**Background**

Decorators paint doors, trim and narrow strips of wall with slip-on 4 inch roller covers. They need a hand-held paint roller frame that carries such a cover, lets it turn, and outlasts many of them. For high work it goes on an extension pole.

The maker is a general hardware factory. It has wire forming, injection moulding (slides and straight-drawing cores, none that unscrew), stamping, turning, welding, die casting, woodworking, plating and painting, and buys standard hardware.

**Goals**

- Covers are 102 mm long, with cores 38.1 mm inside (37.7 to 38.4 mm in practice). A fitted cover resists at least 25 N along its axis, wet or dry.
- Fitting or removing a cover takes no more than 80 N.
- The cover turns freely.
- Nothing stands more than 5 mm past the cover's free end, so that it paints into corners.
- The cover's middle lies within 12 mm of the handle's axis.
- The hand stays at least 120 mm from the roller's axis. The handle is at least 130 mm long.
- The handle neither turns in use nor comes off under a straight 150 N pull.

**Constraints**

- Volume: 200,000 a year.
- Size: at most 140 mm wide and 350 mm long. Mass: at most 160 g.
- Loads without lasting bend, held by the handle: 45 N across the roller at its free end; 80 N along its axis.
- Pole: 3/4 in - 5 Acme tip (thread form to ASME B1.5), up to 25 mm long, with at least 20 mm of thread engaged.
- Environment: water-based paint, daily rinsing, wet storage. Rust must not reach the paint.

## Design

## What the hand does to the frame

Two load cases matter, both with the handle held still.

- **Pressing:** 45 N at the roller's free end, square to the frame. It bends the stem and twists it.
- **Changing a cover:** 80 N along the axle. With the hand's 120 mm clearance it bends the stem harder than painting does.

The cover sets a third problem. Its core varies by 0.7 mm, yet the grip must stay between 25 and 80 N.

## One arm, brought back to the middle

| Choice | Option | Result |
|---|---|---|
| Arm | Leg straight into the handle | Cover's middle is 70 mm off the handle's axis; the limit is 12 |
| | Yoke holding both ends | The cover can't slide off without removing the axle |
| | **One arm, stepped back** | Middle 8 mm off; one end free |
| Grip | Rigid drum | Too loose on a 38.4 mm core or too tight on 37.7 |
| | Moulded plastic fingers | They creep under a cover left on, and the grip fades |
| | **Bowed steel wires** | The steel sets the grip |
| Rod | 5 mm | 80 × 140 / 12.3 mm³ = 910 MPa; it bends |
| | **6 mm** | 80 × 140 / 21.2 mm³ = 528 MPa |
| | 7 mm | Adds 28 g, to 168 g; over the limit |

One rod therefore serves as stem, arm and axle. Its side leg stands 62 mm from the handle's axis, just beyond the thrust stop and the first bend. The handle starts 140 mm from the axle. At 150 mm the 80 N pull would reach the rod's yield.

The rod is cold-drawn C45, which yields at 565 MPa or more. Mild wire would take a set when a cover is changed. In the pressing case the stem at the nose sees 45 × 140 / 21.2 = 297 MPa in bending and 45 × 61 / 42.4 = 65 MPa in shear, about 320 MPa combined.

## Gripping a core that varies

Four 2.5 mm wires join two end caps and bow outward to 40 mm across. A 38.1 mm core presses each wire in by 0.95 mm at two knees.

Each wire is a beam 86 mm long between its seats, loaded 23 mm from each end:

F = 6EI × 0.95 / (23² × (3 × 86 − 4 × 23)) ≈ 25 N

Eight knees give 200 N. At a friction of 0.2 the cover comes off at 40 N. Stiffness goes with the fourth power of diameter, so with 2 mm wire the cover would come off at 16 N, and with 3 mm wire at 83 N.

This sum needs ends that can tip. Each end is flattened to 1.0 × 4.9 mm and held by its edges in a slot 4.7 mm wide and 3 mm deep. The slot leaves 0.3 mm of room on the outer side. The wire tips about 3 degrees on the inner edge, while the flat keeps the bow pointing outward.

The caps' cups are 37.5 mm across at most, 0.2 mm under the smallest core. The outboard cap has a rounded edge to start the core. The inboard cap has a 40 mm flange to stop it. From flange to free end is 104 mm, so the cage ends 2 mm past the cover.

## Letting the cage turn but not leave

Each cap has a plain bearing, 6.3 mm on the 6 mm axle and 5 mm long. Their centres are 91 mm apart.

Thrust toward the arm goes through an M6 washer into two ears pinched up from the rod, 8.4 mm across. Thrust the other way goes into a push-on axle cap. A nut would need a thread and could work loose as the cage turns; the push-on cap needs only plain rod. It sits in a 9 mm recess, so it doesn't spoil the corner reach.

End play is 1 mm. I estimate that a cover flattens the wires enough to lengthen the cage by 0.3 mm. The play is also well under the 3 mm depth of the wire seats, so the cage can't come apart on the axle.

## Holding the stem, taking the pole

The stem goes 50 mm into the handle, in a bore 0.2 mm undersize. Two fins near its end fit keyways and carry the twist. Ignoring friction, they press with 45 × 61 / (2 × 3.25 × 24 × 0.7) ≈ 25 MPa, against about 30 for polypropylene. Barbs on the fins resist pull.

The butt has the Acme socket, with full thread to 25.4 mm deep. Its crests are cut back to a 16 mm bore, which still overlaps the 19.05 mm pole by 1.5 mm a side. Our cores don't unscrew, so the thread is tapped and runs out over one more turn.

## Making 200,000 a year

| Piece | Material | Process | What it asks of the shape |
|---|---|---|---|
| Rod | C45, cold drawn, zinc plated | Bent on a wire former, pinched, then plated | One bend radius (9 mm); ears and fins made from displaced metal |
| Handle | Dark grey polypropylene | Moulded between two mould halves, core from the butt, pin from the nose; tapped | Seam along top and bottom; hollow grip; draft except where it grips the stem |
| Caps | Black polypropylene | Moulded in straight-pull tools | Drafted cups, 1.6 mm walls at the root, no undercuts |
| Cage wires (4) | Hard-drawn spring wire, galvanised | Cut, flattened and bent in one pass | Flats clear of the bends |
| Thrust washer | Steel | Bought, ISO 7089 M6 | |
| Push cap | Spring steel | Bought, for a 6 mm axle | Axle stands 4.5 mm into it |

## Putting it together, push cap last

1. Press the handle on the stem to a stop, fins first.
2. Slide the washer up to the ears.
3. Press four wires into the inboard cap, then the outboard cap onto the wires.
4. Slide the cage on, flange first.
5. Drive on the push cap with a hollow punch, whose stop sets the end play.

## Check against the brief

| Target | Verdict |
|---|---|
| Cover holds 25 N | Missed when wet, at worst. Dry, 34 to 48 N at friction 0.2. Wet, at 0.15, barely 25 N on a rigid 38.4 mm core, and an estimated 23 N on a soft plastic one |
| On and off within 80 N | Off: to be tested; 73 N for a 37.7 mm core at friction 0.3, to which the seats' friction may add a tenth when new. On: missed for that core, an estimated 89 N |
| Turns freely | To be tested with paint; 0.3 mm bore clearance, 1 mm end play |
| 5 mm past the cover | Met, 2 mm |
| Middle within 12 mm | Met, 8.5 mm with play |
| Hand 120 mm away; handle 130 mm | Met, 140 and 149.5 mm |
| Handle stays on at 150 N, doesn't turn | To be tested; estimated hold 350 N |
| 140 × 350 mm | Met, about 126 × 310 mm |
| 160 g | Met, 140 g, of which the rod is 77 g |
| 45 N at the free end | Rod: met at the nose, 320 of 565 MPa; not shown at the bends, as in the next row. Keyways: to be tested, 25 of about 30 MPa, on lips only about 1 mm thick, whose bending must be worked out first and may call for thicker ribs |
| 80 N along the axle | Rod: met at the nose, but narrowly, 528 of 565 MPa; not shown at the bends, whose outside stretches by 3 / 9 = 33% in forming. Trial bends must be free of cracks, or the radius must grow. Handle's ribs: to be tested, an estimated 20 of about 30 MPa under the fins' edges |
| Pole, 20 mm engaged | Met, 22.5 mm with a 25 mm tip |
| No rust in the paint | To be tested; the wires' cut ends are bare, and must be coated after cutting, or the wire be stainless. Neither is in the design yet |
| Outlasts many covers | Not shown; wear of the bearings and creep of the wire seats to be tested over many covers |

The thinnest margin is the rod during a cover change. It starts to yield at 565 × 21.2 / 140 = 86 N, so forcing on a tight core while holding the handle can just bend it. Holding the arm avoids that but doesn't cure it: the risk stays open until changed wires let every core on within 80 N. A 7 mm rod would cure it but break the mass limit.

Two points at the handle's nose are open as well. It is thick, which lengthens cooling, so the moulding cycle must be worked out before 200,000 a year is shown. And the lip beside the keyways there is only about 1.2 mm, less the lead-in; if it splits in press trials, the nose's end must be wider.

Two misses, the wet cover's grip and the push to fit a tight core, must be cured before release. The cage wires must be thinner and bow further out, so that the core's 0.7 mm changes their force less, and must rise to their knees more gently. Their seats must then let them tip further, the end play must still cover their lengthening, and grip and push must be tested on the widest and narrowest cores, wet and dry. None of these changes is in the model yet: it still has the 2.5 mm wires bowed to 40 mm, with the seats and end play described above.

design.py (build123d, millimetres) builds the pieces and their assembly, and ends with product, the parts list, where each made piece names the folder of its shop programs. Its other words: bodies: what moves as one, the first standing still; joins: how the copies of a body hold; joints: a tree, each at 0 in the pose drawn; rolls: how it runs on the floor; order: each copy with the way it comes from, and how far; show: about six seconds of the product at work; stands: false if it is held, hung or bolted down; along: threaded on before the wire is fixed; carries: the load of its use; yearly: how many are made in a year; spec: the ratings, loads, sizes and flows of such a product.

FILE: design.py
"""Wire cage paint roller frame for a 4 inch cover."""
from math import radians, sqrt, tan

from build123d import *


DRAFT = 0.75
TIGHT = 0.2  # interference of steel pressed into plastic

# Caps: they carry the 38.1 mm core of a standard cover
CAP_D, CAP_L, CAP_GAP, CAP_EDGE_R = 37.5, 16, 73, 1.2
CAP_WALL, ROOT_R = 1.6, 0.5
FLANGE_D, FLANGE_T = 40, 1
RING_D, RING_PROUD = 27.5, 0.8
PEG, PEG_R, PEG_PROUD = 1.8, 12.6, 2.8
HUB_D, HUB_PROUD = 9.6, 2.3
HUB_BORE, BEARING_L = 6.3, 5
RIB_T, RIB_TOP = 1.2, 14
SOCKET_T, SOCKET_W, SOCKET_Z, SEAT_L, LEAD_IN, POCKET_W = 5, 7.5, 6.5, 3, 1.5, 2.5
ROCK = 0.3  # room outside each wire's end, which tips on the edge of its seat as the wire bends
RECESS_D, RECESS_L = 24.4, 9  # room for the push cap

# Cage wires: a cover presses each knee in by 0.95, with about 25 N
WIRES, WIRE_D, KNEE_R, FOOT_R = 4, 2.5, 20, 8
CAGE_D, CAGE_TURN, WIRE_END_R = 40, 45, 15.4
WIRE_MIDDLE, WIRE_RAMP = 45, 10.5
FLAT_L = 8.5
FLAT_T, FLAT_W, FLAT_BLEND = 0.4 * WIRE_D, 1.96 * WIRE_D, 1.2 * WIRE_D  # as wide as the former presses them
WIRE_RISE = (CAGE_D - WIRE_D) / 2 - WIRE_END_R
WIRE_L = CAP_GAP + 2 * (CAP_L - SOCKET_Z)

# Rod: x along the axle, the stem on x = 0
ROD_D, ROD_BEND_R = 6, 9
ARM, LEG, SLANT, REACH = 62, 71, 17, 140
CAGE_X = 8.5  # the cage's middle stands this far toward its free end
ROD_CHAMFER, ROD_IN_HANDLE, ROD_IN_PUSH_CAP = 0.8, 50, 4.5
PINCH_T, EAR_SPAN, EAR_CORE, EAR_L, EAR_RAMP = 1.6, 8.4, 4, 4.5, 3
FIN_SPAN, FIN_CORE, FIN_L, FIN_DEPTH = 7.2, 4.4, 24, 24  # at the stem's end, where it hardly bends; they lead it into the keyways
BARBS, BARB_H = 4, 0.2  # they bite this far into the floors of the handle's keyways
END_PLAY = 1  # a cover flattens the wires and lengthens the cage by up to 0.3

# Push-on axle cap for a plain 6 mm axle: it holds 600 N, and its rim is the outer thrust face
PUSH_D, PUSH_H, PUSH_DOME, PUSH_T = 15, 7, 4.5, 0.3
TEETH, TEETH_BORE, TEETH_T, TEETH_RISE, TEETH_SLOT = 6, 5.9, 0.25, 1, (1.8, 1)

# Thrust washer, ISO 7089 M6
WASHER_BORE, WASHER_D, WASHER_T = 6.4, 12, 1.6

# Handle: z from the butt to the nose
HANDLE_L, SHOULDER_Z = 149.5, 98
BUTT = (12, 12, 10.1, 8.6)  # half width, half height, corner x, corner y
SHOULDER = (11.6, 11, 10, 8.4)
GRIP_EDGE_R, BUTT_EDGE = 1.2, 0.5
SEAM_W, SEAM_H = 0.6, 0.1
GRIP_W, FLANK_FROM, FLANK_TO, FLANK_R = 20.6, 40, 91, 40
FLANK_SLOPES = (8, 11)
NOSE_D, NOSE_Z = 21.4, 140
NECK = [(15, 96), (11.6, 104.5), (9, 113), (7.9, 123.5), (8.7, 131.5), (10.2, 137)]  # radius, z
HOLLOW = [(7, 102), (6.1, 120), (5.85, 144.5)]  # radius, z
STEM_RIB_T, KEY_RIB_T, RIB_DRAFT, RIB_GAP = 1.8, 3.4, 0.5, 5.2
KEYWAY_W, BORE_LEAD_IN = 1.5, 0.4

# Socket for an extension pole: 3/4 in - 5 Acme (ASME B1.5, flanks to class 2G), its crests cut back as on plastic sockets
THREAD_MAJOR, THREAD_PITCH_D, THREAD_MINOR, THREAD_PITCH, THREAD_ANGLE = 19.6, 16.8, 16, 5.08, 29
THREAD_TURNS = 5  # as long as a pole's tip
TAP_TAPER = 24  # the next turn runs out at this slope: it is tapped, as the shop's cores can't unscrew
MOUTH_D, MOUTH_L = 20.4, 2.5

INBOARD_X = CAGE_X - CAP_GAP / 2 - CAP_L
OUTBOARD_X = CAGE_X + CAP_GAP / 2 + CAP_L
WASHER_X = INBOARD_X - END_PLAY / 2 - WASHER_T
PUSH_X = OUTBOARD_X - RECESS_L + END_PLAY / 2
ROD_END_Y = -REACH - ROD_IN_HANDLE
ROD_CORNERS = [(PUSH_X + ROD_IN_PUSH_CAP, 0), (-ARM, 0), (-ARM, -LEG), (0, -LEG - ARM * tan(radians(SLANT))), (0, ROD_END_Y)]
WIRE_CORNERS = [(-WIRE_L / 2, 0), (-WIRE_MIDDLE / 2 - WIRE_RAMP, 0), (-WIRE_MIDDLE / 2, WIRE_RISE),
                (WIRE_MIDDLE / 2, WIRE_RISE), (WIRE_MIDDLE / 2 + WIRE_RAMP, 0), (WIRE_L / 2, 0)]
AXIS_Z = FLANGE_D / 2


def bent_rod():
    """The rod as it leaves the wire former."""
    with BuildPart() as rod:
        with BuildLine() as path:
            FilletPolyline(*ROD_CORNERS, radius=ROD_BEND_R)
        with BuildSketch(Plane.YZ.offset(ROD_CORNERS[0][0])):
            Circle(ROD_D / 2)
        sweep(path=path.line)
        chamfer(rod.faces().filter_by(GeomType.PLANE).edges(), ROD_CHAMFER)
    return rod.part


def make_rod():
    ears = Pos(WASHER_X, 0) * Rot(0, 0, 180)  # they stop the washer
    ear_edge = [(0, EAR_SPAN / 2), (EAR_L - EAR_RAMP, EAR_SPAN / 2), (EAR_L, ROD_D / 2 + 0.2)]
    fins = Pos(0, -REACH - FIN_DEPTH) * Rot(0, 0, -90)  # they key the handle, and their barbs hold it on
    fin_edge = [((k + end) * FIN_L / BARBS, FIN_SPAN / 2 + rise) for k in range(BARBS) for end, rise in ((0, BARB_H), (1, -BARB_H))]
    with BuildPart() as rod:
        add(bent_rod())
        for place, edge, length, core in ((ears, ear_edge, EAR_L, EAR_CORE), (fins, fin_edge, FIN_L, FIN_CORE)):
            with BuildSketch(place):  # the dies' bite in both flanks
                Rectangle(length, 2 * ROD_D, align=(Align.MIN, Align.CENTER))
                Rectangle(length, core, align=(Align.MIN, Align.CENTER), mode=Mode.SUBTRACT)
            extrude(amount=ROD_D, both=True, mode=Mode.SUBTRACT)
            with BuildSketch(place):  # the metal that they squeeze out
                Polygon((0, 0), (length, 0), *reversed(edge), align=None)
                mirror(about=Plane.XZ)
            extrude(amount=PINCH_T / 2, both=True)
    return rod.part


def make_cage_wire():
    round_to = WIRE_L / 2 - FLAT_L - FLAT_BLEND
    with BuildPart() as wire:
        with BuildLine() as path:
            FilletPolyline((0, WIRE_RISE), *WIRE_CORNERS[3:5], (round_to, 0), radius=(KNEE_R, FOOT_R))
        with BuildSketch(Plane.YZ.offset(round_to)):
            Circle(WIRE_D / 2)
        sweep(path=path.line)
        with BuildSketch(Plane.YZ.offset(round_to)):
            Circle(WIRE_D / 2)
        with BuildSketch(Plane.YZ.offset(round_to + FLAT_BLEND)) as flat:
            Rectangle(FLAT_T, FLAT_W)
        loft()
        extrude(flat.sketch, amount=FLAT_L)  # the flat keeps the bow pointing outward
        mirror(about=Plane.YZ)
    return wire.part


def cap_body(web_z, hub_top):
    """What both caps share. The closed face is z = 0, and the hub stands on a web at web_z."""
    floor, web = Plane.XY.offset(CAP_WALL), Plane.XY.offset(web_z + CAP_WALL)
    web_top = web.origin.Z
    with BuildPart() as cap:
        with BuildSketch():  # cup
            Circle(CAP_D / 2)
        extrude(amount=CAP_L, taper=DRAFT)
        with BuildSketch(floor):
            Circle(CAP_D / 2 - CAP_WALL)
        extrude(amount=CAP_L, taper=-DRAFT, mode=Mode.SUBTRACT)
        with BuildSketch(floor):  # inner ring
            Circle(RING_D / 2)
        extrude(amount=CAP_L + RING_PROUD - CAP_WALL, taper=DRAFT)
        with BuildSketch(web):
            Circle(RING_D / 2 - CAP_WALL)
        extrude(amount=CAP_L, taper=-DRAFT, mode=Mode.SUBTRACT)
        with BuildSketch(web):  # hub
            Circle(HUB_D / 2)
        extrude(amount=hub_top - web_top, taper=DRAFT)
        fillet(cap.edges().filter_by(GeomType.CIRCLE).filter_by_position(Axis.Z, CAP_WALL / 2, web_top + ROOT_R), ROOT_R)
        with BuildSketch(web):  # ribs from hub to ring
            with PolarLocations(PEG_R / 2, WIRES):
                Rectangle(PEG_R, RIB_T)
        extrude(amount=RIB_TOP - web_top, taper=DRAFT)
        with BuildSketch(web):  # a peg stands under each wire, clear of it
            with PolarLocations(PEG_R, WIRES):
                Rectangle(PEG, PEG)
        extrude(amount=CAP_L + PEG_PROUD - web_top, taper=DRAFT)
        with BuildSketch(floor):  # sockets between ring and skirt
            with PolarLocations(WIRE_END_R, WIRES):
                Rectangle(SOCKET_T, SOCKET_W)
        extrude(amount=SOCKET_Z + SEAT_L + LEAD_IN - CAP_WALL, taper=DRAFT)
        slots = PolarLocations(WIRE_END_R + ROCK / 2, WIRES)
        with BuildSketch(Plane.XY.offset(SOCKET_Z + SEAT_L)) as seats:  # they grip the wires' flats by the edges only
            with slots:
                Rectangle(FLAT_T + ROCK, FLAT_W - TIGHT)
        extrude(amount=LEAD_IN, taper=-20, mode=Mode.SUBTRACT)
        extrude(seats.sketch, amount=-SEAT_L, mode=Mode.SUBTRACT)
        with BuildSketch(Plane.XY.offset(SOCKET_Z)):  # cored out between the shoulders that the wires stand on
            with slots:
                Rectangle(FLAT_T + ROCK, POCKET_W)
        extrude(amount=CAP_WALL - SOCKET_Z, taper=DRAFT, mode=Mode.SUBTRACT)
        with BuildSketch(Plane.XY.offset(web_z + BEARING_L)) as bore:  # a plain bearing, eased toward the hub's end
            Circle(HUB_BORE / 2)
        extrude(amount=CAP_L, taper=-DRAFT, mode=Mode.SUBTRACT)
        extrude(bore.sketch, amount=-CAP_L, mode=Mode.SUBTRACT)
    return cap.part


def make_inboard_cap():
    with BuildPart() as cap:
        add(cap_body(0, CAP_L))
        with BuildSketch():  # the flange stops the cover
            Circle(FLANGE_D / 2)
            Circle(RING_D / 2, mode=Mode.SUBTRACT)
        extrude(amount=FLANGE_T)
    return cap.part


def make_outboard_cap():
    with BuildPart() as cap:
        add(cap_body(RECESS_L, CAP_L + HUB_PROUD))
        with BuildSketch():
            Circle(RECESS_D / 2)
        extrude(amount=RECESS_L, taper=DRAFT, mode=Mode.SUBTRACT)
        fillet(cap.edges(Select.LAST).filter_by(GeomType.CIRCLE).sort_by(SortBy.RADIUS)[-2:], ROOT_R)
        fillet(cap.faces().sort_by(Axis.Z)[0].outer_wire().edges(), CAP_EDGE_R)  # leads the cover on
    return cap.part


def grip_section(z, width, height, x, y):
    """A square with bulging sides, and the seam along top and bottom."""
    with BuildSketch(Plane.XY.offset(z)) as section:
        with BuildLine():
            Line((0, height + SEAM_H), (SEAM_W / 2, height))
            TangentArc((SEAM_W / 2, height), (x, y), tangent=(1, -tan(radians(2 * DRAFT))))
            mirror(about=Plane.XZ)
            ThreePointArc((x, y), (width, 0), (x, -y))
            mirror(about=Plane.YZ)
        make_face()
        fillet([v for v in section.vertices() if abs(v.X) > SEAM_W], GRIP_EDGE_R)
    return section.sketch


def handle_hollow():
    """The room that is cored from the butt, less the ribs that grip the stem"""
    rib_foot = Plane.XY.offset(HANDLE_L - ROD_IN_HANDLE)
    with BuildPart() as hollow:
        with BuildSketch(Plane.XZ) as profile:
            Polygon((0, 0), (MOUTH_D / 2, 0), (THREAD_MINOR / 2, MOUTH_L), *HOLLOW, (0, HOLLOW[-1][1]), align=None)
            fillet(profile.vertices().group_by(Axis.Y)[-1].sort_by(Axis.X)[-1], 2 * ROOT_R)
        revolve(axis=Axis.Z)
        with BuildSketch(rib_foot):
            Rectangle(THREAD_MINOR, KEY_RIB_T)  # the wider pair carries the keyways
            Rectangle(STEM_RIB_T, THREAD_MINOR)
        extrude(amount=ROD_IN_HANDLE, taper=-RIB_DRAFT, mode=Mode.SUBTRACT)
        with BuildSketch(rib_foot):
            Rectangle(RIB_GAP, ROD_D - TIGHT)
        extrude(amount=HOLLOW[-1][1] - rib_foot.origin.Z)
    return hollow.part


def thread_groove(taper=0):
    """One turn of the pole thread, with a rounded root"""
    root, inside = THREAD_MAJOR / 2, THREAD_MINOR / 2 - 1
    narrow, wide = (THREAD_PITCH / 4 + (THREAD_PITCH_D / 2 - r) * tan(radians(THREAD_ANGLE / 2)) for r in (root, inside))
    with BuildPart() as groove:
        with BuildLine() as helix:
            Helix(THREAD_PITCH, THREAD_PITCH, root, cone_angle=-taper)
        with BuildSketch(Plane.XZ) as profile:
            Polygon((inside, -wide), (root, -narrow), (root, narrow), (inside, wide), align=None)
            fillet(profile.vertices().group_by(Axis.X)[-1], ROOT_R)
        sweep(path=helix.line, is_frenet=True)
    return groove.part


def moulded_handle():
    """The handle before it is threaded."""
    tip = (sqrt((NOSE_D / 2) ** 2 - (HANDLE_L - NOSE_Z) ** 2), HANDLE_L)
    flank, depth = GRIP_W / 2, BUTT[0] - GRIP_W / 2
    back, front = (depth / tan(radians(slope)) for slope in FLANK_SLOPES)
    with BuildPart() as handle:
        shoulder = grip_section(SHOULDER_Z, *SHOULDER)
        loft([grip_section(0, *(size - BUTT_EDGE for size in BUTT)), grip_section(BUTT_EDGE, *BUTT), shoulder], ruled=True)
        extrude(shoulder, amount=HANDLE_L - SHOULDER_Z, dir=(0, 0, 1))
        with BuildSketch(Plane.XZ):  # thumb waist and nose
            with BuildLine():
                nose = ThreePointArc(NECK[-1], (NOSE_D / 2, NOSE_Z), tip)
                Spline(*NECK, tangents=(Vector(NECK[1]) - Vector(NECK[0]), nose % 0))
                Polyline(tip, (0, HANDLE_L), (0, 0), (NECK[0][0], 0), NECK[0])
            make_face()
        revolve(axis=Axis.Z, mode=Mode.INTERSECT)
        with BuildSketch(Plane.XZ) as flanks:  # both flanks are let in for the fingers
            Polygon((flank, FLANK_FROM), (flank + depth, FLANK_FROM - back), (flank + depth, FLANK_TO + front), (flank, FLANK_TO), align=None)
            fillet(flanks.vertices().group_by(Axis.X)[0], FLANK_R)
            mirror(about=Plane.YZ)
        extrude(amount=BUTT[1], both=True, mode=Mode.SUBTRACT)
        add(handle_hollow(), mode=Mode.SUBTRACT)
        with BuildSketch(Plane.XY.offset(HANDLE_L)):  # bore and keyways; they grip the stem, and so have no draft
            Circle((ROD_D - TIGHT) / 2)
            Rectangle(FIN_SPAN, KEYWAY_W)
        extrude(amount=-ROD_IN_HANDLE, mode=Mode.SUBTRACT)
        chamfer(handle.faces().sort_by(Axis.Z)[-1].inner_wires()[0].edges(), BORE_LEAD_IN)
    return handle.part


def make_handle():
    groove, run_out = thread_groove(), thread_groove(TAP_TAPER)
    with BuildPart() as handle:
        add(moulded_handle())
        for turn in range(-1, THREAD_TURNS):
            with Locations((0, 0, turn * THREAD_PITCH)):
                add(groove, mode=Mode.SUBTRACT)
        with Locations((0, 0, THREAD_TURNS * THREAD_PITCH)):
            add(run_out, mode=Mode.SUBTRACT)
    return handle.part


def make_washer():
    with BuildPart() as washer:
        with BuildSketch():
            Circle(WASHER_D / 2)
            Circle(WASHER_BORE / 2, mode=Mode.SUBTRACT)
        extrude(amount=WASHER_T)
    return washer.part


def make_push_cap():
    """A dome closed round a dished spring washer, whose teeth bite the axle"""
    rim, inner = PUSH_D / 2, PUSH_D / 2 - PUSH_T
    with BuildPart() as cap:
        with BuildSketch(Plane.XZ):
            with BuildLine():
                TangentArc((0, PUSH_H), (rim, PUSH_H - PUSH_DOME), tangent=(1, 0))
                Polyline((rim, PUSH_H - PUSH_DOME), (rim, 0), (inner - PUSH_T, 0), (TEETH_BORE / 2, TEETH_RISE),
                         (TEETH_BORE / 2, TEETH_RISE + TEETH_T), (inner, TEETH_T), (inner, PUSH_H - PUSH_DOME))
                TangentArc((0, PUSH_H - PUSH_T), (inner, PUSH_H - PUSH_DOME), tangent=(1, 0))
                Line((0, PUSH_H - PUSH_T), (0, PUSH_H))
            make_face()
        revolve(axis=Axis.Z)
        with BuildSketch():
            with PolarLocations(ROD_D / 2 + TEETH_SLOT[0] / 4, TEETH):
                Rectangle(*TEETH_SLOT)
        extrude(amount=2 * TEETH_RISE, mode=Mode.SUBTRACT)
    return cap.part


if __name__ == "__main__":
    axle = Pos(0, 0, AXIS_Z)
    cage = axle * Rot(CAGE_TURN, 0, 0)
    outward, inward = Rot(0, 90, 0), Rot(0, -90, 0)
    wire = make_cage_wire()
    assembly = Compound(children=[
        axle * make_rod(),  # Rod-1
        axle * Pos(0, -REACH - HANDLE_L) * Rot(-90, 0, 0) * make_handle(),  # Handle-1
        axle * Pos(WASHER_X, 0) * outward * make_washer(),  # Thrust washer-1
        axle * Pos(PUSH_X, 0) * outward * make_push_cap(),  # Push cap-1
        cage * Pos(INBOARD_X, 0) * outward * make_inboard_cap(),  # Inboard cap-1
        cage * Pos(OUTBOARD_X, 0) * inward * make_outboard_cap(),  # Outboard cap-1
        *[cage * Rot(k * 360 / WIRES, 0, 0) * Pos(CAGE_X, WIRE_END_R) * wire for k in range(WIRES)],  # Cage wire
    ])

CAGE_WIRES = [f"Cage wire-{k + 1}" for k in range(WIRES)]
CAPS = ["Inboard cap-1", "Outboard cap-1"]

product = {
    "name": "Wire cage paint roller frame, 4 inch",
    "yearly": 200000,
    "pieces": {
        "Rod": {"folder": "rod", "material": "steel C45", "finish": "zinc steel"},  # cold drawn: C45+C of EN 10277, which yields at 565 MPa or more
        "Handle": {"folder": "handle", "material": "PP", "finish": "#303032 plastic"},
        "Inboard cap": {"folder": "inboard_cap", "material": "PP", "finish": "#141416 plastic"},
        "Outboard cap": {"folder": "outboard_cap", "material": "PP", "finish": "#141416 plastic"},
        "Cage wire": {"folder": "cage_wire", "material": "spring steel", "finish": "galvanised steel"},  # hard-drawn wire, bought galvanised
        "Thrust washer": {"bought": "ISO7089 M6", "finish": "zinc steel"},
        "Push cap": {"bought": "push-on axle cap 6 mm, domed, steel", "material": "spring steel", "finish": "zinc steel", "grams": 1.1},
    },
    "bodies": {"frame": ["Rod-1", "Handle-1", "Thrust washer-1", "Push cap-1"], "cage": CAPS + CAGE_WIRES},
    "joins": [["Handle-1", "Rod-1", "press"], ["Push cap-1", "Rod-1", "press"],
              *[[wire, cap, "press"] for wire in CAGE_WIRES for cap in CAPS]],  # ears and push cap also shut the cage in
    "joints": [{"name": "spin", "type": "hinge", "on": "frame", "moves": "cage", "at": [CAGE_X, 0, AXIS_Z], "axis": [1, 0, 0]}],
    "order": [
        {"put": ["Rod-1"]},
        {"put": ["Handle-1"], "from": [0, -1, 0], "travel": ROD_IN_HANDLE + 5},  # to a stop, in a nest that holds it square to the arm
        {"put": ["Thrust washer-1"], "from": [1, 0, 0], "travel": 110},
        {"group": "cage", "steps": [
            {"put": ["Inboard cap-1"]},
            {"put": CAGE_WIRES, "from": [1, 0, 0], "travel": 20},
            {"put": ["Outboard cap-1"], "from": [1, 0, 0], "travel": 20}]},
        {"put": ["@cage"], "from": [1, 0, 0], "travel": 110},
        {"put": ["Push cap-1"], "from": [1, 0, 0], "travel": 15},  # by a hollow punch with a stop, which sets the end play
    ],
    "rolls": {"along": [0, 1, 0], "wheels": [["spin", "Inboard cap-1"]]},
    "show": [{"move": {"roll": 150}, "seconds": 2}, {"move": {"roll": -100}, "seconds": 2.5}, {"move": {"roll": 0}, "seconds": 1.5}],
    "carries": [{"on": CAPS, "newtons": 30, "way": [0, 0, 1]}],  # the wall's push, which comes through the cover and partly through the wires
    "stands": False,
    "spec": {"size": [126, 310, 40], "grams": 140,
             "loads": [{"on": "Outboard cap-1", "newtons": 45, "way": [0, 0, 1]},  # a hand's full force, all on the cage's free end
                       {"on": "Outboard cap-1", "newtons": 80, "way": [1, 0, 0]}]},  # the tightest cover being pulled off, with the frame held by its handle
}
